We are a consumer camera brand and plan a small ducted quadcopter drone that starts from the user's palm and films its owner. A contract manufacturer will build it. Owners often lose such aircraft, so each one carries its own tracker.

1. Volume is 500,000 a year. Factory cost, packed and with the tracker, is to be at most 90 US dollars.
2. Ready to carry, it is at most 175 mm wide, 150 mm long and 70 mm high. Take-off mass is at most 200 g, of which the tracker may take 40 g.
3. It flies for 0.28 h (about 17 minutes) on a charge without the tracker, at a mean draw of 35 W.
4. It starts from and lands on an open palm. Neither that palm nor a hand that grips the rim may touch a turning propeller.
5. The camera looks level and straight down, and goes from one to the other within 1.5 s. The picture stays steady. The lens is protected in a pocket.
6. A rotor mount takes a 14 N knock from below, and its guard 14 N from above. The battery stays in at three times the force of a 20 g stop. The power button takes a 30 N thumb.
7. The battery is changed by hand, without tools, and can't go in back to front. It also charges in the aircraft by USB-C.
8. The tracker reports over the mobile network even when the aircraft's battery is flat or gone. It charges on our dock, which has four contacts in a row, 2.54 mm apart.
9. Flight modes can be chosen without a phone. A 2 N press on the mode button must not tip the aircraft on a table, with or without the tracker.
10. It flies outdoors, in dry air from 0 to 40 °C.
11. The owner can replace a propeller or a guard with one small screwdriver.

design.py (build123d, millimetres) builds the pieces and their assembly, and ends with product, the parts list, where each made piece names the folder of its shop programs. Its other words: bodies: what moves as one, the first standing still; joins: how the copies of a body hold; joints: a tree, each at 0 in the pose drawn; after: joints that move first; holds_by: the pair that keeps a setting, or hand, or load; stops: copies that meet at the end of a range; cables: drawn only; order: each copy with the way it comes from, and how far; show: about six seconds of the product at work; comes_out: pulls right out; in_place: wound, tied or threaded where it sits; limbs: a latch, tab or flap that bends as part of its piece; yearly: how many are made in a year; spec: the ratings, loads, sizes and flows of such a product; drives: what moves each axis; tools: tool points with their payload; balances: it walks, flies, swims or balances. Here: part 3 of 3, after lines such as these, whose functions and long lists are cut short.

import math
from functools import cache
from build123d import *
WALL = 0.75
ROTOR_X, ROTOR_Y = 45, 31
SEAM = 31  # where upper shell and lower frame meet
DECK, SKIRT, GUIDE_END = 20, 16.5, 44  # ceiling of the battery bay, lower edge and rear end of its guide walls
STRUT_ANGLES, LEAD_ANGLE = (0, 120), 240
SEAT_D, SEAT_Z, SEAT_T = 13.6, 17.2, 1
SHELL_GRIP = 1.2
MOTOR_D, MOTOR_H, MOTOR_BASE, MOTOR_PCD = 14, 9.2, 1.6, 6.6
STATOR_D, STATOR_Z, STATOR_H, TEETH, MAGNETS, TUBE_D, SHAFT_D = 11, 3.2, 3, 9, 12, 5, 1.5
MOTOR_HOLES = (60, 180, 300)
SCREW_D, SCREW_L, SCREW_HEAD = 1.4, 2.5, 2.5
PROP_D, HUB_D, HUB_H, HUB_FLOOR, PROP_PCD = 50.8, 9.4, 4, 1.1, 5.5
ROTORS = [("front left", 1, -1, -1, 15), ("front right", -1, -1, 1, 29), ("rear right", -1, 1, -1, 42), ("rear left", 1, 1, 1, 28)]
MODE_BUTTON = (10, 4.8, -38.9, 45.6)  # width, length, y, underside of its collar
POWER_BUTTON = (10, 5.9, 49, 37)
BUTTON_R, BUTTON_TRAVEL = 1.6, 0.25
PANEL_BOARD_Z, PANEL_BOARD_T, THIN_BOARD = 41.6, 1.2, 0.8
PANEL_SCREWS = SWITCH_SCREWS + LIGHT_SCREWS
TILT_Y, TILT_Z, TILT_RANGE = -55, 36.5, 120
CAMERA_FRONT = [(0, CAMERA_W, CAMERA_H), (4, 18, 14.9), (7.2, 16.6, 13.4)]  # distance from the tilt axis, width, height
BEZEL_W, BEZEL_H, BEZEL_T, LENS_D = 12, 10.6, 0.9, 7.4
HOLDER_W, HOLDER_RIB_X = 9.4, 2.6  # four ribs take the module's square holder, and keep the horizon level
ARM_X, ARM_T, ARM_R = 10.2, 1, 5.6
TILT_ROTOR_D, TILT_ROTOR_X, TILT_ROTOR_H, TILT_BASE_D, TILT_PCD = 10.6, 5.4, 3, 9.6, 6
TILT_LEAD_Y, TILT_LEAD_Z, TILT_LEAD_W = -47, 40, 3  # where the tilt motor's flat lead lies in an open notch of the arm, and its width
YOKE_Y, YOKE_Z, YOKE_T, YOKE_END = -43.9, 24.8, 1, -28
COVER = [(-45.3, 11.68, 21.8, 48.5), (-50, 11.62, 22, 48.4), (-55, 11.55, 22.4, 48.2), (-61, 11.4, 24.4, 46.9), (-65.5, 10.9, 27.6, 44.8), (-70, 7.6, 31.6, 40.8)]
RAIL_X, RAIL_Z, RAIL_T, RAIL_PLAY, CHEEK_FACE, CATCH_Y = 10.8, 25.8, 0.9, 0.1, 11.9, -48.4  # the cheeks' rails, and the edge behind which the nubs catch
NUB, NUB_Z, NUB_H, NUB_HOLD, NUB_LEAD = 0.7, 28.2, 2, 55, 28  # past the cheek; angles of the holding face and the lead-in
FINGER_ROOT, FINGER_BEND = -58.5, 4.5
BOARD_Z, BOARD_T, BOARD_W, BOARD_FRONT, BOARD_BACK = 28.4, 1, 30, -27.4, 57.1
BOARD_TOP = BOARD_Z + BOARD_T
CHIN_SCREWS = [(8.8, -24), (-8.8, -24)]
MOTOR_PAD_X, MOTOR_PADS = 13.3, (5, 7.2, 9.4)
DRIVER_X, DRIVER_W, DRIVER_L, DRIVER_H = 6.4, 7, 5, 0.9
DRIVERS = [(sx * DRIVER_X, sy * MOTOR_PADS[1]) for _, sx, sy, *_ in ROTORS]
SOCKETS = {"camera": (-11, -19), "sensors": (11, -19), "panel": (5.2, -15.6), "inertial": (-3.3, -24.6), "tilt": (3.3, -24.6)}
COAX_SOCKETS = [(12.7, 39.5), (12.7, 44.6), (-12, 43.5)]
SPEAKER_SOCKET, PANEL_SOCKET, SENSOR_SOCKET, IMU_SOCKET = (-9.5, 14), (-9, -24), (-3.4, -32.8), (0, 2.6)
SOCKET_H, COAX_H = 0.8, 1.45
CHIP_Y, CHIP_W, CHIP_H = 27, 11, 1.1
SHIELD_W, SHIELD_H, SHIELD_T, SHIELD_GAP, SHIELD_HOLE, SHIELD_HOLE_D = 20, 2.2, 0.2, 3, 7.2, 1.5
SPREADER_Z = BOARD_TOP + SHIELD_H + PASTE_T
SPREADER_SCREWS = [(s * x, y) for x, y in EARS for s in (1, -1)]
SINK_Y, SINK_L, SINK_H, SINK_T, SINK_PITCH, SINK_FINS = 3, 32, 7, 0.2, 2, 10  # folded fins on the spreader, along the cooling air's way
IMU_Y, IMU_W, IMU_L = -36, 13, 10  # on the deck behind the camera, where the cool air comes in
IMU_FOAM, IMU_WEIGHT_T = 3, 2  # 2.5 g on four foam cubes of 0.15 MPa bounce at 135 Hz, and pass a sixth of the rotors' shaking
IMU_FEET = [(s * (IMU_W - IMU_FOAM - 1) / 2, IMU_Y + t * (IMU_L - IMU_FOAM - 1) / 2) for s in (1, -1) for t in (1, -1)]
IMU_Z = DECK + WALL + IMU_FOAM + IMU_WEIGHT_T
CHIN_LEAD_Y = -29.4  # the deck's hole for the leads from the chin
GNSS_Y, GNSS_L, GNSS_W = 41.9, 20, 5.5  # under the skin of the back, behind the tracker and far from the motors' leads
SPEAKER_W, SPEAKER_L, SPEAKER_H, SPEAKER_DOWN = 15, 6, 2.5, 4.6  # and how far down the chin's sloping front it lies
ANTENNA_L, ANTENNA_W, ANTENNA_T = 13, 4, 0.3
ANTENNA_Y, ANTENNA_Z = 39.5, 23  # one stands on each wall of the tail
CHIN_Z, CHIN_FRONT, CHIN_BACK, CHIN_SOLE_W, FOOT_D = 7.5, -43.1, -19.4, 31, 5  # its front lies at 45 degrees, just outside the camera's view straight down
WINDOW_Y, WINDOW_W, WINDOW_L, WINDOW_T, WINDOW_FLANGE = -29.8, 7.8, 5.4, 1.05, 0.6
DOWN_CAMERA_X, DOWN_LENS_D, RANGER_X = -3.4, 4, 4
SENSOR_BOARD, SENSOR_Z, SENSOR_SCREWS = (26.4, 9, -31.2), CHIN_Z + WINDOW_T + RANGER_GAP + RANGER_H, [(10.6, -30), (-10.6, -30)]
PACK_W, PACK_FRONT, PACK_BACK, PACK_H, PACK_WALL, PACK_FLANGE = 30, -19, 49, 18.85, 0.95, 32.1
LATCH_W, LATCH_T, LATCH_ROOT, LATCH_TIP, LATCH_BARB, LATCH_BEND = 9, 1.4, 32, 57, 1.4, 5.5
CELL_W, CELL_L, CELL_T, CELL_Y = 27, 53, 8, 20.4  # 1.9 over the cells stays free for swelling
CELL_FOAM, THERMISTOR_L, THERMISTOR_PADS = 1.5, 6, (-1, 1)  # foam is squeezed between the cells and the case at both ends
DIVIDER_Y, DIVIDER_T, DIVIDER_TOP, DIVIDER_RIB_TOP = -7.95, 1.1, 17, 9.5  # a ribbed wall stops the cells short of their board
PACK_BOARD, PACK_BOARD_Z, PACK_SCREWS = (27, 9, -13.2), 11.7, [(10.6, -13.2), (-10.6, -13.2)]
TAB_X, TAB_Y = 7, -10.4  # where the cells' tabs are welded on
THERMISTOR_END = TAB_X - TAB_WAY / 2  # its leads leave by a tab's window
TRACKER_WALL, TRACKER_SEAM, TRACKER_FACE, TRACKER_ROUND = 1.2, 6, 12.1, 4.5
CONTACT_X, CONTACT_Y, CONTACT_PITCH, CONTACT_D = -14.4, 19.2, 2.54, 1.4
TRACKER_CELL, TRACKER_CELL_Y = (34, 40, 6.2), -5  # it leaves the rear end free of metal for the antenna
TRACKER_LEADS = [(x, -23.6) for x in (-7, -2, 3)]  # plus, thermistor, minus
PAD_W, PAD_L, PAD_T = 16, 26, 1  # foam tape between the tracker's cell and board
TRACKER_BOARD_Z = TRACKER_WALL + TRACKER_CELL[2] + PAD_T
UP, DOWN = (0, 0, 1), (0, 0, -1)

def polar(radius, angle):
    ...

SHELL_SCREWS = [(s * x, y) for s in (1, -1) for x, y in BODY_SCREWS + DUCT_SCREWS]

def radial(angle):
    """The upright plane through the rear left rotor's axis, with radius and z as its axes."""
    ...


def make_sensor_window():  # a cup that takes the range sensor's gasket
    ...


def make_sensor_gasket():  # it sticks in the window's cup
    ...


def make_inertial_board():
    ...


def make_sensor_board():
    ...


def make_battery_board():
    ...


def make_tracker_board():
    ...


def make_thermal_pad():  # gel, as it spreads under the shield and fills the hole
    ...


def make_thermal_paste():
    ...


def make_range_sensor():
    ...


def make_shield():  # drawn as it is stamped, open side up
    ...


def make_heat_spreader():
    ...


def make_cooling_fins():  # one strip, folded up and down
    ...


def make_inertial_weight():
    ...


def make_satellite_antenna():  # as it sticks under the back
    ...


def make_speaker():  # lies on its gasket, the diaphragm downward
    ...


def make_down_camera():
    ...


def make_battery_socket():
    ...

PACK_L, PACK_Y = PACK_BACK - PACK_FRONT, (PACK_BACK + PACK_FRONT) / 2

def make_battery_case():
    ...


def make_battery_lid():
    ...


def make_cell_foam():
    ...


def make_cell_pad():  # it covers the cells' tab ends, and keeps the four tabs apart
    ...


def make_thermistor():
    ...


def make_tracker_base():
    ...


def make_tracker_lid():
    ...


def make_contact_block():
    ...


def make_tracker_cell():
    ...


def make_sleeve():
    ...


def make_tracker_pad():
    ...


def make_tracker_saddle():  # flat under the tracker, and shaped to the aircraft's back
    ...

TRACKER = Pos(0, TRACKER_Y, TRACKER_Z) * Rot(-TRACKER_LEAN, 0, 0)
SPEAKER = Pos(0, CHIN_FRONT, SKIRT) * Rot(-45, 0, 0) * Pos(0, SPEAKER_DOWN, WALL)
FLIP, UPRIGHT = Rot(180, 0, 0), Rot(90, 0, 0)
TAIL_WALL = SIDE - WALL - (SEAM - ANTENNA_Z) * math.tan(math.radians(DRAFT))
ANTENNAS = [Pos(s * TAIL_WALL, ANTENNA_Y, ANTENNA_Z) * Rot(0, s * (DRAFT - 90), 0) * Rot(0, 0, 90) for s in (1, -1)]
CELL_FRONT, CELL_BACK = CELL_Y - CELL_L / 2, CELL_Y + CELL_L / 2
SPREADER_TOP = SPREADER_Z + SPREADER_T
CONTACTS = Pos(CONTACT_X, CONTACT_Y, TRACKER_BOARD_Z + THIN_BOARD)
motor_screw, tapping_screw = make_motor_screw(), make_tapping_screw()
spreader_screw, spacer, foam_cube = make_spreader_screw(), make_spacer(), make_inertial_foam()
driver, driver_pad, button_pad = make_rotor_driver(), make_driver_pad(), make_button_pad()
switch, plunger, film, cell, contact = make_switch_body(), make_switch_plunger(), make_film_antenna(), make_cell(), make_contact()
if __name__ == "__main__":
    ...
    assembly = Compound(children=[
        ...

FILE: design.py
        Pos(0, CHIP_Y, BOARD_TOP + CHIP_H) * make_thermal_pad(),  # Thermal pad-1
        *[Pos(x, y, BOARD_TOP) * driver for x, y in DRIVERS],  # Rotor driver
        *[Pos(x, y, BOARD_TOP + DRIVER_H) * driver_pad for x, y in DRIVERS],  # Driver pad
        Pos(0, CHIP_Y, BOARD_TOP + SHIELD_H) * FLIP * make_shield(),  # Shield-1
        Pos(0, CHIP_Y, BOARD_TOP + SHIELD_H) * make_thermal_paste(),  # Thermal paste-1
        Pos(0, 0, SPREADER_Z) * make_heat_spreader(),  # Heat spreader-1
        *[Pos(x, y, BOARD_TOP) * spacer for x, y in SPREADER_SCREWS],  # Spacer
        *[Pos(x, y, SPREADER_TOP) * spreader_screw for x, y in SPREADER_SCREWS],  # Spreader screw
        Pos(-(SINK_FINS - 1) * SINK_PITCH / 2, SINK_Y, SPREADER_TOP) * make_cooling_fins(),  # Cooling fins-1
        *[Pos(x, y, DECK + WALL) * foam_cube for x, y in IMU_FEET],  # Inertial foam
        Pos(0, IMU_Y, IMU_Z - IMU_WEIGHT_T) * make_inertial_weight(),  # Inertial weight-1
        Pos(0, IMU_Y, IMU_Z) * make_inertial_board(),  # Inertial board-1
        Location() * make_satellite_antenna(),  # Satellite antenna-1
        *[place * film for place in ANTENNAS],  # Film antenna
        SPEAKER * make_speaker(),  # Speaker-1
        Pos(RANGER_X, WINDOW_Y, CHIN_Z) * make_sensor_window(),  # Sensor window-1
        Pos(RANGER_X, WINDOW_Y, CHIN_Z + WINDOW_T) * make_sensor_gasket(),  # Sensor gasket-1
        Pos(0, 0, SENSOR_Z) * make_sensor_board(),  # Sensor board-1
        Pos(RANGER_X, WINDOW_Y, SENSOR_Z) * FLIP * make_range_sensor(),  # Range sensor-1
        Pos(DOWN_CAMERA_X, WINDOW_Y, SENSOR_Z) * FLIP * make_down_camera(),  # Downward camera-1
        *[Pos(x, y, SENSOR_Z + THIN_BOARD) * tapping_screw for x, y in SENSOR_SCREWS],  # Sensor screw
        *[Pos(x, y, SKIRT - SHELL_GRIP) * FLIP * tapping_screw for x, y in CHIN_SCREWS],  # Chin screw
        *[Pos(x, y, SEAM - SHELL_GRIP) * FLIP * tapping_screw for x, y in SHELL_SCREWS],  # Shell screw
        Location() * make_battery_case(),  # Battery case-1
        Location() * make_battery_lid(),  # Battery lid-1
        *[Pos(0, CELL_Y, PACK_WALL + k * CELL_T) * cell for k in range(2)],  # Cell
        Pos(0, CELL_BACK + CELL_FOAM, PACK_WALL + CELL_T) * UPRIGHT * make_cell_foam(),  # Cell foam-1
        Pos(0, CELL_FRONT, PACK_WALL + CELL_T) * UPRIGHT * make_cell_pad(),  # Cell pad-1
        Pos(THERMISTOR_END - THERMISTOR_L / 2, CELL_FRONT, PACK_WALL + CELL_T / 2) * UPRIGHT * make_thermistor(),  # Thermistor-1
        Pos(0, 0, PACK_BOARD_Z) * make_battery_board(),  # Battery board-1
        Location() * make_battery_socket(),  # Battery socket-1
        *[Pos(x, y, PACK_BOARD_Z + THIN_BOARD) * tapping_screw for x, y in PACK_SCREWS],  # Battery screw
        TRACKER * make_tracker_saddle(),  # Tracker saddle-1
        TRACKER * Pos(0, TRACKER_CELL_Y, TRACKER_BOARD_Z - PAD_T) * make_tracker_pad(),  # Tracker pad-1
        TRACKER * make_tracker_base(),  # Tracker base-1
        TRACKER * make_tracker_lid(),  # Tracker lid-1
        TRACKER * make_sleeve(),  # Sleeve-1
        TRACKER * Pos(0, TRACKER_CELL_Y, TRACKER_WALL) * make_tracker_cell(),  # Tracker cell-1
        TRACKER * Pos(0, 0, TRACKER_BOARD_Z) * make_tracker_board(),  # Tracker board-1
        TRACKER * CONTACTS * make_contact_block(),  # Contact block-1
        *[TRACKER * CONTACTS * Pos(0, (k - 1.5) * CONTACT_PITCH) * contact for k in range(4)],  # Contact
    ])


# ---- The product

GREY, BLACK, SMOKED = "#e4e3d6 plastic", "#1d1d1f plastic", "#1c1e1c clear"
MOTOR = "brushless outrunner motor 1103, 8000 KV, 7 A, shaft 1.5 in two ball bearings, three leads"
TILT = "flat brushless gimbal motor 10.6 x 4.8, 7.3 V 1 W, with two linear Hall sensors"
PIVOT_BEARING = "ball bearing MR74, 4 x 7 x 2"
CAMERA_UNIT = "camera module, 1/2 inch 12 MP, 117.6 deg f/2.8 lens, 3.3 V 0.4 W"
SWITCH = "tactile switch KMR2, 4.2 x 2.8 x 1.9, surface mount, 2 N, travel 0.25"
GEL = "thermal gap filler gel, dispensed and cured in place, 6 W/mK"
CONTACT_STRIP = "charging contact strip, 4 poles at 2.54"
TRACKER_UP = list((TRACKER * Pos(*UP)).position - TRACKER.position)
TRACKER_DOWN = [-v for v in TRACKER_UP]


def made(name, material, finish, **more):
    return {name: {"folder": name.lower().replace(" ", "_"), "material": material, "finish": finish, **more}}


def bought(name, what, material, finish, grams, **more):
    return {name: {"bought": what, "material": material, "finish": finish, "grams": grams, **more}}


def tapped(places, z0, z1):
    return [{"male": False, "d": SCREW_D, "pitch": 0.3, "from": [x, y, z0], "to": [x, y, z1]} for x, y in places]


def copies(name, count, first=1):
    return [f"{name}-{k}" for k in range(first, first + count)]


def put(names, way=UP, travel=25):
    return {"put": [names] if isinstance(names, str) else names, "from": list(way), "travel": travel}


def rotor_copies(k):
    return [f"Motor bell-{k + 1}", f"Motor magnets-{k + 1}", f"Motor shaft-{k + 1}"]


def motor_copies(k):
    return [f"Motor base-{k + 1}", f"Motor stator-{k + 1}", f"Motor winding-{k + 1}", *copies("Motor bearing", 2, 2 * k + 1), *rotor_copies(k)]


def propeller(k):
    return f"Propeller {'CCW' if ROTORS[k][3] > 0 else 'CW'}-{k // 2 + 1}"


def cable(d, finish, *way, body="frame", first=None):
    """A cable through points, each followed by its direction there; the first may lie on another body."""
    return {"d": d, "finish": finish, "through": [[first if first and not k else body, list(way[k]), list(Vector(*way[k + 1]).normalized())] for k in range(0, len(way), 2)]}


def motor_lead(sx, sy, k):
    """From the motor's base down through the wide strut, along its channel, up into the saddle and to the board."""
    aside = (k - 1) * 0.8
    plane = radial(LEAD_ANGLE).offset(aside)
    way = []
    for radius, z, slope in ((6.6, 18.3, -0.3), (12.8, 15.95, 0), (18, 17.5, 0.42), (23.5, 20.8, 0.8), (29.8, 26.2, 0.8)):
        way += [plane.from_local_coords((radius, z)), plane.x_dir + plane.y_dir * slope]
    way += [(24.5, 3.6 + aside, 29.4), (-1, 0.12, 0.2), (MOTOR_PAD_X, MOTOR_PADS[k], BOARD_TOP + 0.38), (-1, 0.1, -0.05)]
    return cable(0.7, PHASE_COLOURS[::sx * sy][k], *[(sx * x, sy * y, z) for x, y, z in way])


def socket(name):
    return *SOCKETS[name], BOARD_TOP + SOCKET_H


def speaker_lead(aside, finish):
    """Up through the deck, round the board's front post, and along under the main board with slack for plugging it."""
    (post_x, post_y), z = CHIN_SCREWS[1], DECK + 2.6 + aside
    return cable(0.5, finish, (SPEAKER * Pos(aside - 1.5, 0, SPEAKER_H)).position, (0, 1, 0.2), (aside - 1.5, CHIN_LEAD_Y, DECK - 0.5), (0, 0.3, 1), (-3.6, CHIN_LEAD_Y + 1.8, z), (-1, 0.4, 0.1),
                 (post_x, post_y - 3.2, z), (-1, 0, 0), (post_x - 3.4, post_y, z), (0, 1, 0), (-6, -13, z), (1, 0.4, 0), (6, -3, z), (0, 1, 0), (0, 5 + aside, z), (-1, 0, 0),
                 (SPEAKER_SOCKET[0] + aside, SPEAKER_SOCKET[1] - 2, BOARD_Z - 0.9), (0, 1, 0))


def tracker_lead(x, y, finish):
    front = TRACKER_CELL_Y - TRACKER_CELL[1] / 2
    way = [(x + 9, front, TRACKER_WALL + 3), (-1, -0.35, 0.1), (x + 4, front - 0.7, TRACKER_WALL + 5), (-1, 0.1, 0.5), (x, y, TRACKER_BOARD_Z - 0.28), (-1, 1, 0.1)]
    return cable(0.5, finish, *[(TRACKER * Pos(*p)).position - (TRACKER.position if k % 2 else Vector()) for k, p in enumerate(way)])


FLEX, COAX = "#b8772a plastic", "grey rubber"
PHASE_COLOURS = ("black rubber", "grey rubber", "white rubber")  # A, B and C, alike on all four motors
CHEEK_X, COAX_WALL, COAX_ROOF, COAX_Z = 14.1, TAIL_WALL - ANTENNA_T - 0.4, 39.35, BOARD_TOP + COAX_H
CAMERA_COPIES = ["Camera front-1", "Camera back-1", "Camera module-1", "Lens-1", "Tilt rotor-1", "Pivot outer ring-1"]
BATTERY_COPIES = ["Battery case-1", "Battery lid-1", *copies("Cell", 2), "Cell foam-1", "Cell pad-1", "Thermistor-1", "Battery board-1", "Battery socket-1", *copies("Battery screw", 2)]
MACHINE_SCREW = {"bought": "micro screw M1.4 x 2.5, cross recess, with locking patch", "material": "steel", "finish": "blackened steel", "grams": 0.04,
                 "threads": [{"male": True, "d": SCREW_D, "pitch": 0.3, "from": [0, 0, 0], "to": [0, 0, -SCREW_L]}]}

product = {
    "name": "Ducted camera quadcopter with tracker",
    "yearly": 500000,
    "pieces": {
        **made("Lower frame", "PA6/6T-GF30", GREY),  # partly aromatic, so that it stays as stiff in damp air as in dry
        **made("Upper shell", "PA6", GREY), **made("Chin", "PA6", GREY), **made("Guard", "PA6-GF30", "#ecebde plastic"),
        **made("Panel", "PA6", GREY), **made("Mode button", "PA6", GREY), **made("Power button", "PA6", GREY),
        **made("Propeller CW", "PA6-GF30", BLACK), **made("Propeller CCW", "PA6-GF30", BLACK),  # glass-filled, so that the blades keep their pitch at speed
        **made("Yoke", "PA6-GF30", BLACK), **made("Camera front", "PA6", BLACK), **made("Camera back", "PA6", BLACK),
        **made("Damper", "silicone", "dark grey rubber"), **made("Pivot pin", "PA6", BLACK),
        **made("Camera cover", "PC", SMOKED), **made("Sensor window", "PC", "clear"), **made("Light mask", "silicone", "black rubber"),
        **made("Sensor gasket", "silicone", "black rubber"), **made("Inertial weight", "brass C260", "brass"), **made("Cell pad", "foam", "dark grey foam"),
        **made("Main board", "FR4", "green"), **made("Panel board", "FR4", "white"), **made("Inertial board", "FR4", "green"),
        **made("Sensor board", "FR4", "green"), **made("Battery board", "FR4", "green"), **made("Tracker board", "FR4", "green"),
        **made("Shield", "nickel silver", "nickel silver"), **made("Heat spreader", "aluminium 5052-H32", "aluminium"), **made("Cooling fins", "aluminium 3003-H14", "aluminium"),
        **made("Inertial foam", "foam", "dark grey foam"), **made("Cell foam", "foam", "dark grey foam"), **made("Tracker pad", "foam", "dark grey foam"),
        **made("Button pad", "rubber", "black rubber"), **made("Tracker saddle", "rubber", "black rubber"),
        **made("Battery case", "PC-ABS V0", GREY), **made("Battery lid", "PC-ABS V0", GREY),
        **made("Tracker base", "PC-ABS", BLACK), **made("Tracker lid", "PC-ABS", "#262628 plastic"), **made("Sleeve", "silicone", "#f9691a rubber"),
        **bought("Motor base", MOTOR, "aluminium 7075", "black anodised", 0.55, threads=tapped([polar(MOTOR_PCD / 2, a) for a in MOTOR_HOLES], 0, MOTOR_BASE)),
        **bought("Motor stator", MOTOR, "electrical steel", "steel", 0.85), **bought("Motor winding", MOTOR, "copper", "copper", 0.55),
        **bought("Motor bearing", MOTOR, "bearing steel", "steel", 0.07), **bought("Motor shaft", MOTOR, "stainless steel 420", "steel", 0.18),
        **bought("Motor bell", MOTOR, "aluminium and steel", "black anodised", 0.95, threads=tapped([(0, s * PROP_PCD / 2) for s in (1, -1)], MOTOR_H, MOTOR_H - 1.7)),
        **bought("Motor magnets", MOTOR, "neodymium", "nickel", 0.62),
        **bought("Tilt stator", TILT, "aluminium, steel and copper", "black anodised", 0.75, threads=tapped([(s * TILT_PCD / 2, 0) for s in (1, -1)], 0, MOTOR_BASE)),
        **bought("Tilt rotor", TILT, "steel and neodymium", "steel", 0.9),
        **bought("Pivot inner ring", PIVOT_BEARING, "bearing steel", "steel", 0.1), **bought("Pivot outer ring", PIVOT_BEARING, "bearing steel", "steel", 0.14),
        **bought("Camera module", CAMERA_UNIT, "glass-filled plastic and glass", BLACK, 2), **bought("Lens", CAMERA_UNIT, "glass", SMOKED, 0.06),
        **bought("Downward camera", "VGA camera module 5 x 5 x 2.8, reflow type, 3.3 V 0.05 W", "plastic and glass", BLACK, 0.15),
        **bought("Switch", SWITCH, "plastic and steel", "steel", 0.04), **bought("Switch plunger", SWITCH, "plastic", BLACK, 0.01),
        **bought("USB socket", "USB Type-C receptacle, 16 pins, surface mount", "stainless steel and plastic", "steel", 0.6),
        **bought("Battery plug", "blade battery plug, 6 poles at 1.6, 7 A a pole, with two anchor legs", "plastic and plated copper", BLACK, 1.2),
        **bought("Battery socket", "blade battery socket, 6 poles at 1.6, 7 A a pole", "plastic and plated copper", BLACK, 0.6),
        **bought("Processor", "4K camera processor with its DRAM in the package, BGA 11 x 11, 3.3 V 2 W", "epoxy and silicon", BLACK, 0.35),
        **bought("Rotor driver", "sensorless motor driver MCT8316A, VQFN 7 x 5, 8 A", "epoxy and silicon", BLACK, 0.1),
        **bought("Driver pad", GEL, "filled silicone", "#7aa0c8 rubber", 0.18),
        **bought("Thermal pad", GEL, "filled silicone", "#7aa0c8 rubber", 0.3),
        **bought("Thermal paste", "thermal gap filler paste, dispensed, 3.5 W/mK", "filled silicone", "#7aa0c8 rubber", 0.12),
        **bought("Spacer", "surface-mount spacer 3.2 x 1.7 x 2.5, unthreaded", "tinned brass", "tin", 0.12),
        **bought("Range sensor", "time-of-flight range sensor VL53L4CX, 4.4 x 2.4 x 1, 3.3 V 0.06 W", "plastic and silicon", BLACK, 0.02),
        **bought("Satellite antenna", "GNSS film antenna 20 x 5.5 with coaxial lead and U.FL plug, self-adhesive", "copper on polyimide", BLACK, 0.3),
        **bought("Film antenna", "film antenna 2.4 and 5.8 GHz with coaxial lead and U.FL plug, self-adhesive", "copper on polyimide", BLACK, 0.1),
        **bought("Speaker", "micro loudspeaker 15 x 6 x 2.5, 8 ohm, 0.5 W, with adhesive gasket and plug", "steel and film", "steel", 0.8),
        **bought("Cell", "lithium-ion pouch cell 802753, 3.65 V, 1435 mAh, 15 A", "foil pouch, lithium polymer", "silver foil", 17.8),
        **bought("Thermistor", "film thermistor NTC 10k B3435 with two leads, self-adhesive", "ceramic in polyimide", FLEX, 0.03),
        **bought("Tracker cell", "lithium polymer pouch cell 623440, 3.7 V, 1000 mAh, with protection board and thermistor", "foil pouch, lithium polymer", "silver foil", 18),
        **bought("Contact block", CONTACT_STRIP, "plastic", BLACK, 0.15), **bought("Contact", CONTACT_STRIP, "brass", "gold", 0.06),
        **{name: MACHINE_SCREW for name in ("Motor screw", "Propeller screw", "Tilt screw")},
        **{name: {"bought": "TAPPING 1.4x4"} for name in ("Panel screw", "Board screw", "Sensor screw", "Chin screw", "Shell screw", "Battery screw")},
        "Spreader screw": {"bought": "TAPPING 1.4x7"},
    },
    "bodies": {
        "frame": ["Lower frame-1"],
        **{f"{name} rotor": [*rotor_copies(k), propeller(k), *copies("Propeller screw", 2, 2 * k + 1)] for k, (name, *_) in enumerate(ROTORS)},
        "camera": CAMERA_COPIES,
        "cover": ["Camera cover-1"],
        "battery": BATTERY_COPIES,
        "mode button": ["Mode button-1", "Button pad-1", "Switch plunger-1"],
        "power button": ["Power button-1", "Button pad-2", "Switch plunger-2"],
    },

    "joins": [
        *[[guard, "Upper shell-1", "snap"] for guard in copies("Guard", 2)],
        *[[damper, other, "snap"] for damper in copies("Damper", 4) for other in ("Lower frame-1", "Yoke-1")],
        ["Pivot pin-1", "Yoke-1", "press"], ["Pivot inner ring-1", "Pivot pin-1", "press"], ["Pivot outer ring-1", "Camera front-1", "glue"],
        ["Pivot pin-1", "Yoke-1", "glue"],  # a drop at the flange, outside the arm and away from the bearing
        ["Tilt rotor-1", "Camera front-1", "glue"], ["Camera module-1", "Camera front-1", "glue"], ["Camera back-1", "Camera front-1", "glue"],
        ["Panel-1", "Upper shell-1", "glue"], ["Button pad-1", "Mode button-1", "glue"], ["Button pad-2", "Power button-1", "glue"],
        ["Switch-1", "Panel board-1", "solder"],
        *[[part, "Main board-1", "solder"] for part in ("Switch-2", "USB socket-1", "Battery plug-1", "Processor-1", "Shield-1", *copies("Rotor driver", 4), *copies("Spacer", 4))],
        ["Thermal pad-1", "Processor-1", "glue"], ["Thermal paste-1", "Shield-1", "glue"],
        *[[f"Driver pad-{k}", f"Rotor driver-{k}", "glue"] for k in range(1, 5)],  # gel and paste are only tacky
        ["Cooling fins-1", "Heat spreader-1", "glue"], ["Inertial board-1", "Inertial weight-1", "glue"],
        *[[cube, other, "glue"] for cube in copies("Inertial foam", 4) for other in ("Lower frame-1", "Inertial weight-1")],
        *[[film, "Lower frame-1", "glue"] for film in copies("Film antenna", 2)], ["Satellite antenna-1", "Upper shell-1", "glue"],
        ["Sensor gasket-1", "Sensor window-1", "press"], ["Range sensor-1", "Sensor board-1", "solder"],
        ["Speaker-1", "Chin-1", "glue"], ["Sensor window-1", "Chin-1", "glue"], ["Downward camera-1", "Sensor board-1", "solder"],
        ["Cell-1", "Battery case-1", "glue"], ["Cell-2", "Cell-1", "glue"], ["Cell foam-1", "Cell-2", "glue"], ["Cell pad-1", "Cell-2", "glue"], ["Thermistor-1", "Cell-1", "glue"],
        ["Battery socket-1", "Battery board-1", "solder"], ["Battery lid-1", "Battery case-1", "glue"],
        ["Tracker cell-1", "Tracker base-1", "glue"], ["Tracker pad-1", "Tracker cell-1", "glue"], ["Tracker board-1", "Tracker pad-1", "glue"],
        ["Tracker lid-1", "Tracker base-1", "glue"], ["Contact block-1", "Tracker lid-1", "glue"],
        *[[part, "Tracker board-1", "solder"] for part in ("Contact block-1", *copies("Contact", 4))],
        ["Sleeve-1", "Tracker base-1", "press"],  # it is stretched on
        ["Tracker saddle-1", "Tracker base-1", "glue"], ["Tracker saddle-1", "Upper shell-1", "glue"],
    ],
    "joints": [
        *[{"name": name, "type": "hinge", "on": "frame", "moves": f"{name} rotor", "at": [sx * ROTOR_X, sy * ROTOR_Y, SEAT_Z + STATOR_Z], "axis": UP} for name, sx, sy, *_ in ROTORS],
        {"name": "tilt", "type": "hinge", "on": "frame", "moves": "camera", "at": [0, TILT_Y, TILT_Z], "axis": [-1, 0, 0], "range": [-TILT_RANGE, TILT_RANGE],
         "after": {"cover": 30}},
        {"name": "cover", "type": "slide", "on": "frame", "moves": "cover", "at": [0, TILT_Y, TILT_Z], "axis": [0, -1, 0], "range": [0, 30], "comes_out": True,
         "after": {"left finger": FINGER_BEND, "right finger": FINGER_BEND}},
        {"name": "battery", "type": "slide", "on": "frame", "moves": "battery", "at": [0, PACK_Y, PACK_H], "axis": [0, 1, 0], "range": [0, 70], "comes_out": True, "after": {"latch": LATCH_BEND}},
        # The switch's own dome returns each button, and the pad gives a further 0.5 until the cap's legs land on the board
        *[{"name": name, "type": "slide", "on": "frame", "moves": name, "at": [0, sizes[2], sizes[3]], "axis": DOWN, "range": [0, BUTTON_TRAVEL], "holds_by": "hand"}
          for name, sizes in (("mode button", MODE_BUTTON), ("power button", POWER_BUTTON))],
    ],
    "limbs": [{"name": "latch", "of": "Lower frame-1", "box": [[-LATCH_W / 2 - 0.5, LATCH_ROOT, DECK - LATCH_BARB - 0.5], [LATCH_W / 2 + 0.5, LATCH_TIP + 0.3, DECK + LATCH_T + 0.3]],
               "at": [0, LATCH_ROOT, DECK + LATCH_T / 2], "axis": [1, 0, 0], "range": [0, LATCH_BEND]},
              *[{"name": name, "of": "Camera cover-1", "box": [[min(s * 9, s * 13), FINGER_ROOT, RAIL_Z], [max(s * 9, s * 13), COVER[0][0] + 0.5, TILT_Z - 3]],
                 "at": [s * 11, FINGER_ROOT, NUB_Z], "axis": [0, 0, s], "range": [0, FINGER_BEND]} for name, s in (("left finger", 1), ("right finger", -1))]],
    "stops": [
        {"joint": "battery", "at": 0, "between": ["Battery lid-1", "Lower frame-1"]},
        {"joint": "cover", "at": 0, "between": ["Camera cover-1", "Upper shell-1"]},
        *[stop for k, name in enumerate(("Mode button", "Power button"), 1) for stop in (
            {"joint": name.lower(), "at": 0, "between": [f"{name}-1", "Upper shell-1"]}, {"joint": name.lower(), "at": BUTTON_TRAVEL, "between": [f"Switch plunger-{k}", f"Switch-{k}"]})],
    ],
    # 8000 KV gives 1.2 mN m an ampere: with its losses 3.7 A steady, of the motor's 7, and 6 A while speeding up. With the tracker a rear rotor hovers
    # at 0.52 N and 3.9 mN m, a front one at 0.41 N; a full pack's 12 A allow nearly 30,000 rpm, 0.66 N and 5 mN m on all four. The tilt's range is the mechanical one.
    "drives": [*[{"joint": name, "by": [f"Motor stator-{k}", f"Motor magnets-{k}"], "rated": 0.004, "peak": 0.007, "speed": 180000} for k, (name, *_) in enumerate(ROTORS, 1)],
               {"joint": "tilt", "by": ["Tilt stator-1", "Tilt rotor-1"], "rated": 0.001, "peak": 0.002, "speed": 100}],
    "tools": [{"on": "Lens-1", "at": [0, TILT_Y - CAMERA_FRONT[-1][0] - BEZEL_T, TILT_Z], "payload_kg": 0}],
    "balances": True,
    # Rails: VBAT, 7.3 V from the two cells through the pack's protection board and two blades a pole, 6 A in hover, behind a 15 A fuse. The flight controller
    #   reads it at a 2 milliohm shunt, counts the charge, and holds the four rotors together to 12 A;
    #   3.3 V, 1.5 A, from the main board's step-down converter, which the power button starts and the flight controller keeps on, or lets go;
    #   VBUS, 5 V 3 A from the USB socket, to the step-up charger, which balances the cells by their middle tap, behind a 1 A fuse, and reads their thermistor;
    #   the tracker has its own 3.7 V cell with a thermistor, charged at 0.25 A through its four contacts; a magnet held on its lid shuts it off or wakes it;
    #   its module reads the cell's voltage, the dock and the charger's state, and the bare contacts have TVS diodes.
    # Rotor motors: one MCT8316A sensorless driver each (8 A peak) on VBAT, set up over I2C, with speed and fault lines back to the flight controller. The three
    #   coloured leads are soldered to the main board alike on all four; each driver's direction pin is strapped to its propeller's hand. No brakes or encoders.
    # Tilt motor and its two Hall sensors: STSPIN233 on VBAT and two analogue inputs of the flight controller, by a flat lead through the yoke's notch.
    # Camera: processor, by the micro-coaxial bundle through the pivot. Downward camera and range sensor, inertial sensor, and the panel's
    #   lights and mode switch: one flat cable each, on 3.3 V. Speaker: PAM8302A. Antennas: three coaxial leads.
    # There is no stop button: the power button and the firmware cut the drivers, and the pack's switches open on a short.
    # The camera's bundle comes with its plug, which passes the 4 mm bores of bearing and yoke. Dots of glue hold the plugs, and the motor leads in their struts.
    "cables": [
        *[motor_lead(sx, sy, k) for _, sx, sy, *_ in ROTORS for k in range(3)],
        cable(0.9, "black rubber", (-HOLDER_W / 2, TILT_Y, TILT_Z), (-1, 0, 0), (-ARM_X - 0.6, TILT_Y, TILT_Z), (-1, 0, 0), (-CHEEK_X, TILT_Y + 3.6, TILT_Z), (0, 1, 0),
              (-CHEEK_X, YOKE_Y + 3, TILT_Z - 0.5), (0, 1, -0.15), socket("camera"), (0.2, 1, -0.1), first="camera"),
        cable(0.3, FLEX, (ARM_X - 0.4, TILT_Y + 3.3, TILT_LEAD_Z), (0, 1, 0), (ARM_X - 0.4, TILT_LEAD_Y - 1.8, TILT_LEAD_Z), (0, 1, 0), (ARM_X + ARM_T / 2, TILT_LEAD_Y, TILT_LEAD_Z), (1, 0.8, 0),
              (ARM_X + ARM_T + 0.6, TILT_LEAD_Y + 2, TILT_LEAD_Z), (0, 1, 0), (ARM_X + ARM_T + 0.4, YOKE_Y + 2.5, TILT_LEAD_Z - 1), (-0.2, 1, -0.4), socket("tilt"), (0, 1, 0)),
        cable(0.3, FLEX, (*SENSOR_SOCKET, SENSOR_Z + THIN_BOARD + SOCKET_H), (0.2, 1, 0.1), (2, CHIN_LEAD_Y, DECK - 1), UP, (2, CHIN_LEAD_Y, BOARD_Z), UP,
              (6, BOARD_FRONT + 3, BOARD_TOP + 3.5), (1, 1, 0), socket("sensors"), (0.3, 1, -0.1)),
        cable(0.3, FLEX, (*PANEL_SOCKET, PANEL_BOARD_Z - SOCKET_H), (0, 1, -0.1), (-3, 0, 38), DOWN, (2, -16, 34), (0.2, -1, 0), (SOCKETS["panel"][0] - 1, -19.5, 32), DOWN,
              socket("panel"), (0, 1, 0)),  # its loop lets the upper shell lie beside the frame
        cable(0.3, FLEX, (IMU_SOCKET[0], IMU_Y + IMU_SOCKET[1], IMU_Z + THIN_BOARD + SOCKET_H), (0, -1, 0), (-0.5, IMU_Y - 1, IMU_Z + 5), UP, (-2, IMU_Y + 3, IMU_Z + 8.5), (-0.2, 1, 0),
              socket("inertial"), (0, 1, -0.1)),  # its slack loop keeps the frame's shaking from the sensor
        cable(0.8, COAX, (COAX_WALL, ANTENNA_Y, ANTENNA_Z), (0, 0.1, 1), (COAX_WALL, ANTENNA_Y + 0.7, 25.5), (0.1, 0.4, 1), (COAX_WALL, ANTENNA_Y + 2.4, BOARD_TOP - 0.3), (-0.3, 0.9, 1),
              (*COAX_SOCKETS[1], COAX_Z), (-1, 0.5, 0)),
        cable(0.8, COAX, (-COAX_WALL, ANTENNA_Y, ANTENNA_Z), (0, 0.1, 1), (-15.8, ANTENNA_Y + 1.3, BOARD_Z - 0.4), (0, 0.4, 1), (-12.2, ANTENNA_Y + 3.7, BOARD_TOP + 2.9), (1, 0.2, 0.15),
              (*COAX_SOCKETS[0], COAX_Z), (1, -0.3, 0)),
        cable(0.8, COAX, (-7, GNSS_Y, COAX_ROOF), (-1, -0.6, 0), (-12, 35, 38.9), (-0.15, -1, -0.1), (-11.4, 17.5, 42.3), (-0.05, -1, 0), (-12.9, 13.1, 38), (-0.2, 0, -1),
              (-13.5, 16.9, 33.9), (0, 1, -0.1), (-12.9, 33.8, 34), (0, 1, -0.35), (*COAX_SOCKETS[2], COAX_Z), (-0.1, 1, -0.1)),  # its loop lets the upper shell stand open for plugging
        speaker_lead(0.3, "red rubber"), speaker_lead(-0.3, "black rubber"),
        # The cells' nickel tabs are wrapped in polyimide tape up to their welds
        *[cable(0.2, FLEX, (s * TAB_X, CELL_FRONT, PACK_WALL + CELL_T / 2), (0, -1, 0), (s * TAB_X, DIVIDER_Y - 1, PACK_BOARD_Z - 3.5), UP,
                (s * TAB_X, TAB_Y, PACK_BOARD_Z - 0.1), (0, -1, 0.2), body="battery") for s in (1, -1)],
        *[cable(0.2, FLEX, (s * TAB_X, CELL_FRONT, PACK_WALL + 1.5 * CELL_T + 0.3), (0, -1, 0), (s * TAB_X, TAB_Y, PACK_BOARD_Z + THIN_BOARD + 0.1), (0, -1, 0), body="battery") for s in (1, -1)],
        *[cable(0.3, "black rubber", (THERMISTOR_END, CELL_FRONT - 0.25, z), (1, -0.6, 0), (TAB_X - 1.3, DIVIDER_Y, z), (0, -1, 0), (4, TAB_Y, z + 3), (-1, 0, 1.2),
                (x, TAB_Y, PACK_BOARD_Z - 0.15), (-1, 0, 0.6), body="battery") for x in THERMISTOR_PADS for z in [PACK_WALL + CELL_T / 2 + 0.8 + x / 3]],
        *[tracker_lead(*pad, f"{colour} rubber") for pad, colour in zip(TRACKER_LEADS, ("red", "white", "black"))],
    ],
    "order": [
        put("Lower frame-1"),
        *[step for k in range(4) for step in (put(motor_copies(k)), put(copies("Motor screw", 3, 3 * k + 1), DOWN))],
        put("Film antenna-1", (-1, 0, 0), 5), put("Film antenna-2", (1, 0, 0), 5), put(copies("Inertial foam", 4)), put("Inertial weight-1"), put("Inertial board-1"),
        put(copies("Damper", 4)),
        {"group": "gimbal", "steps": [
            put("Yoke-1"),
            {"group": "camera", "steps": [
                put("Camera front-1"), put(["Camera module-1", "Lens-1"], (0, 1, 0)), put(["Tilt stator-1", "Tilt rotor-1"], (0, 1, 0)),
                put(["Pivot inner ring-1", "Pivot outer ring-1"], (0, 1, 0)), put("Camera back-1", (0, 1, 0))]},
            put("@camera", (0, -1, 0)), put(copies("Tilt screw", 2), (1, 0, 0)), put("Pivot pin-1", (-1, 0, 0))]},
        put("@gimbal"),
        {"group": "chin", "steps": [
            put("Chin-1"), put("Sensor window-1"), put("Sensor gasket-1"),
            {"group": "sensors", "steps": [put("Sensor board-1"), put(["Downward camera-1", "Range sensor-1"], DOWN)]}, put("@sensors"), put(copies("Sensor screw", 2)), put("Speaker-1")]},
        put("@chin", DOWN), put(copies("Chin screw", 2), DOWN),
        {"group": "main board", "steps": [
            put("Main board-1"), put(["Processor-1", *copies("Rotor driver", 4), *copies("Spacer", 4)]), put(["Switch-2", "Switch plunger-2"]), put("Shield-1"),
            put(["USB socket-1", "Battery plug-1"], DOWN), {"put": ["Thermal pad-1"], "in_place": "poured"}]},
        put("@main board"),  # the plug's well places it, within the play of its holes
        put(copies("Board screw", 3)), put(["Thermal paste-1", *copies("Driver pad", 4)]), put("Heat spreader-1"), put(copies("Spreader screw", len(SPREADER_SCREWS))), put("Cooling fins-1"),
        {"group": "top", "steps": [
            put("Upper shell-1"), put("Panel-1"), put(["Mode button-1", "Power button-1", "Light mask-1", "Satellite antenna-1"], DOWN), put(copies("Button pad", 2), DOWN),
            {"group": "panel board", "steps": [put("Panel board-1"), put(["Switch-1", "Switch plunger-1"])]}, put("@panel board", DOWN), put(copies("Panel screw", len(PANEL_SCREWS)), DOWN)]},
        put("@top"), put(copies("Shell screw", len(SHELL_SCREWS)), DOWN),
        put([propeller(k) for k in range(4)]), put(copies("Propeller screw", 8)), put(copies("Guard", 2)),  # the propellers' screws take 0.015 N m
        {"group": "battery", "steps": [
            {"group": "core pack", "steps": [  # tabs and thermistor are joined to the board here, while both its faces lie open
                put("Cell-1"), put("Cell-2"), put("Cell foam-1", (0, 1, 0)), put("Thermistor-1", (0, -1, 0)), put("Cell pad-1", (0, -1, 0)),
                put("Battery board-1", (0, -1, 0)), put("Battery socket-1")]},
            put("Battery case-1"), put("@core pack"), put(copies("Battery screw", 2)), put("Battery lid-1")]},
        put("@battery", (0, 1, 0), 85),
        put("Camera cover-1", (0, -1, 0)),
        put("Tracker saddle-1", TRACKER_UP),
        {"group": "tracker", "steps": [
            put("Tracker base-1", TRACKER_UP), put("Tracker cell-1", TRACKER_UP), put("Tracker pad-1", TRACKER_UP),
            {"group": "tracker board", "steps": [put("Tracker board-1", TRACKER_UP), put(["Contact block-1", *copies("Contact", 4)], TRACKER_UP)]},
            put("@tracker board", TRACKER_UP), put("Tracker lid-1", TRACKER_UP), put("Sleeve-1", TRACKER_DOWN)]},
        put("@tracker", TRACKER_UP),
    ],
    "show": [
        {"move": {"left finger": FINGER_BEND, "right finger": FINGER_BEND}, "seconds": 0.2},
        {"move": {"cover": 30}, "seconds": 0.6},
        {"move": {"mode button": BUTTON_TRAVEL}, "seconds": 0.2},
        {"move": {"mode button": 0}, "light": True, "seconds": 0.2},
        *[{"move": {"tilt": tilt, **{name: hand * 360 * turns for name, _, _, hand, _ in ROTORS}}, "seconds": seconds, "steady": True}
          for tilt, turns, seconds in ((0, 2, 0.8), (-90, 6, 1.2), (60, 12, 1.8), (0, 15, 1))],
    ],
    "spec": {"size": [157, 135, None], "grams": 182, "volts": 7.3, "watts": 35, "run_hours": 0.28,  # aircraft 147 g and tracker 35 g; power and time are the brief's, without the tracker
             "loads": [{"on": "Motor base-1", "newtons": 14, "way": UP}, {"on": "Guard-1", "newtons": 14, "way": DOWN},  # knocks
                       {"on": "Battery case-1", "newtons": 27, "way": [0, 1, 0]}, {"on": "Power button-1", "newtons": 30, "way": DOWN}]},  # three times a stop at 20 g; a thumb
}
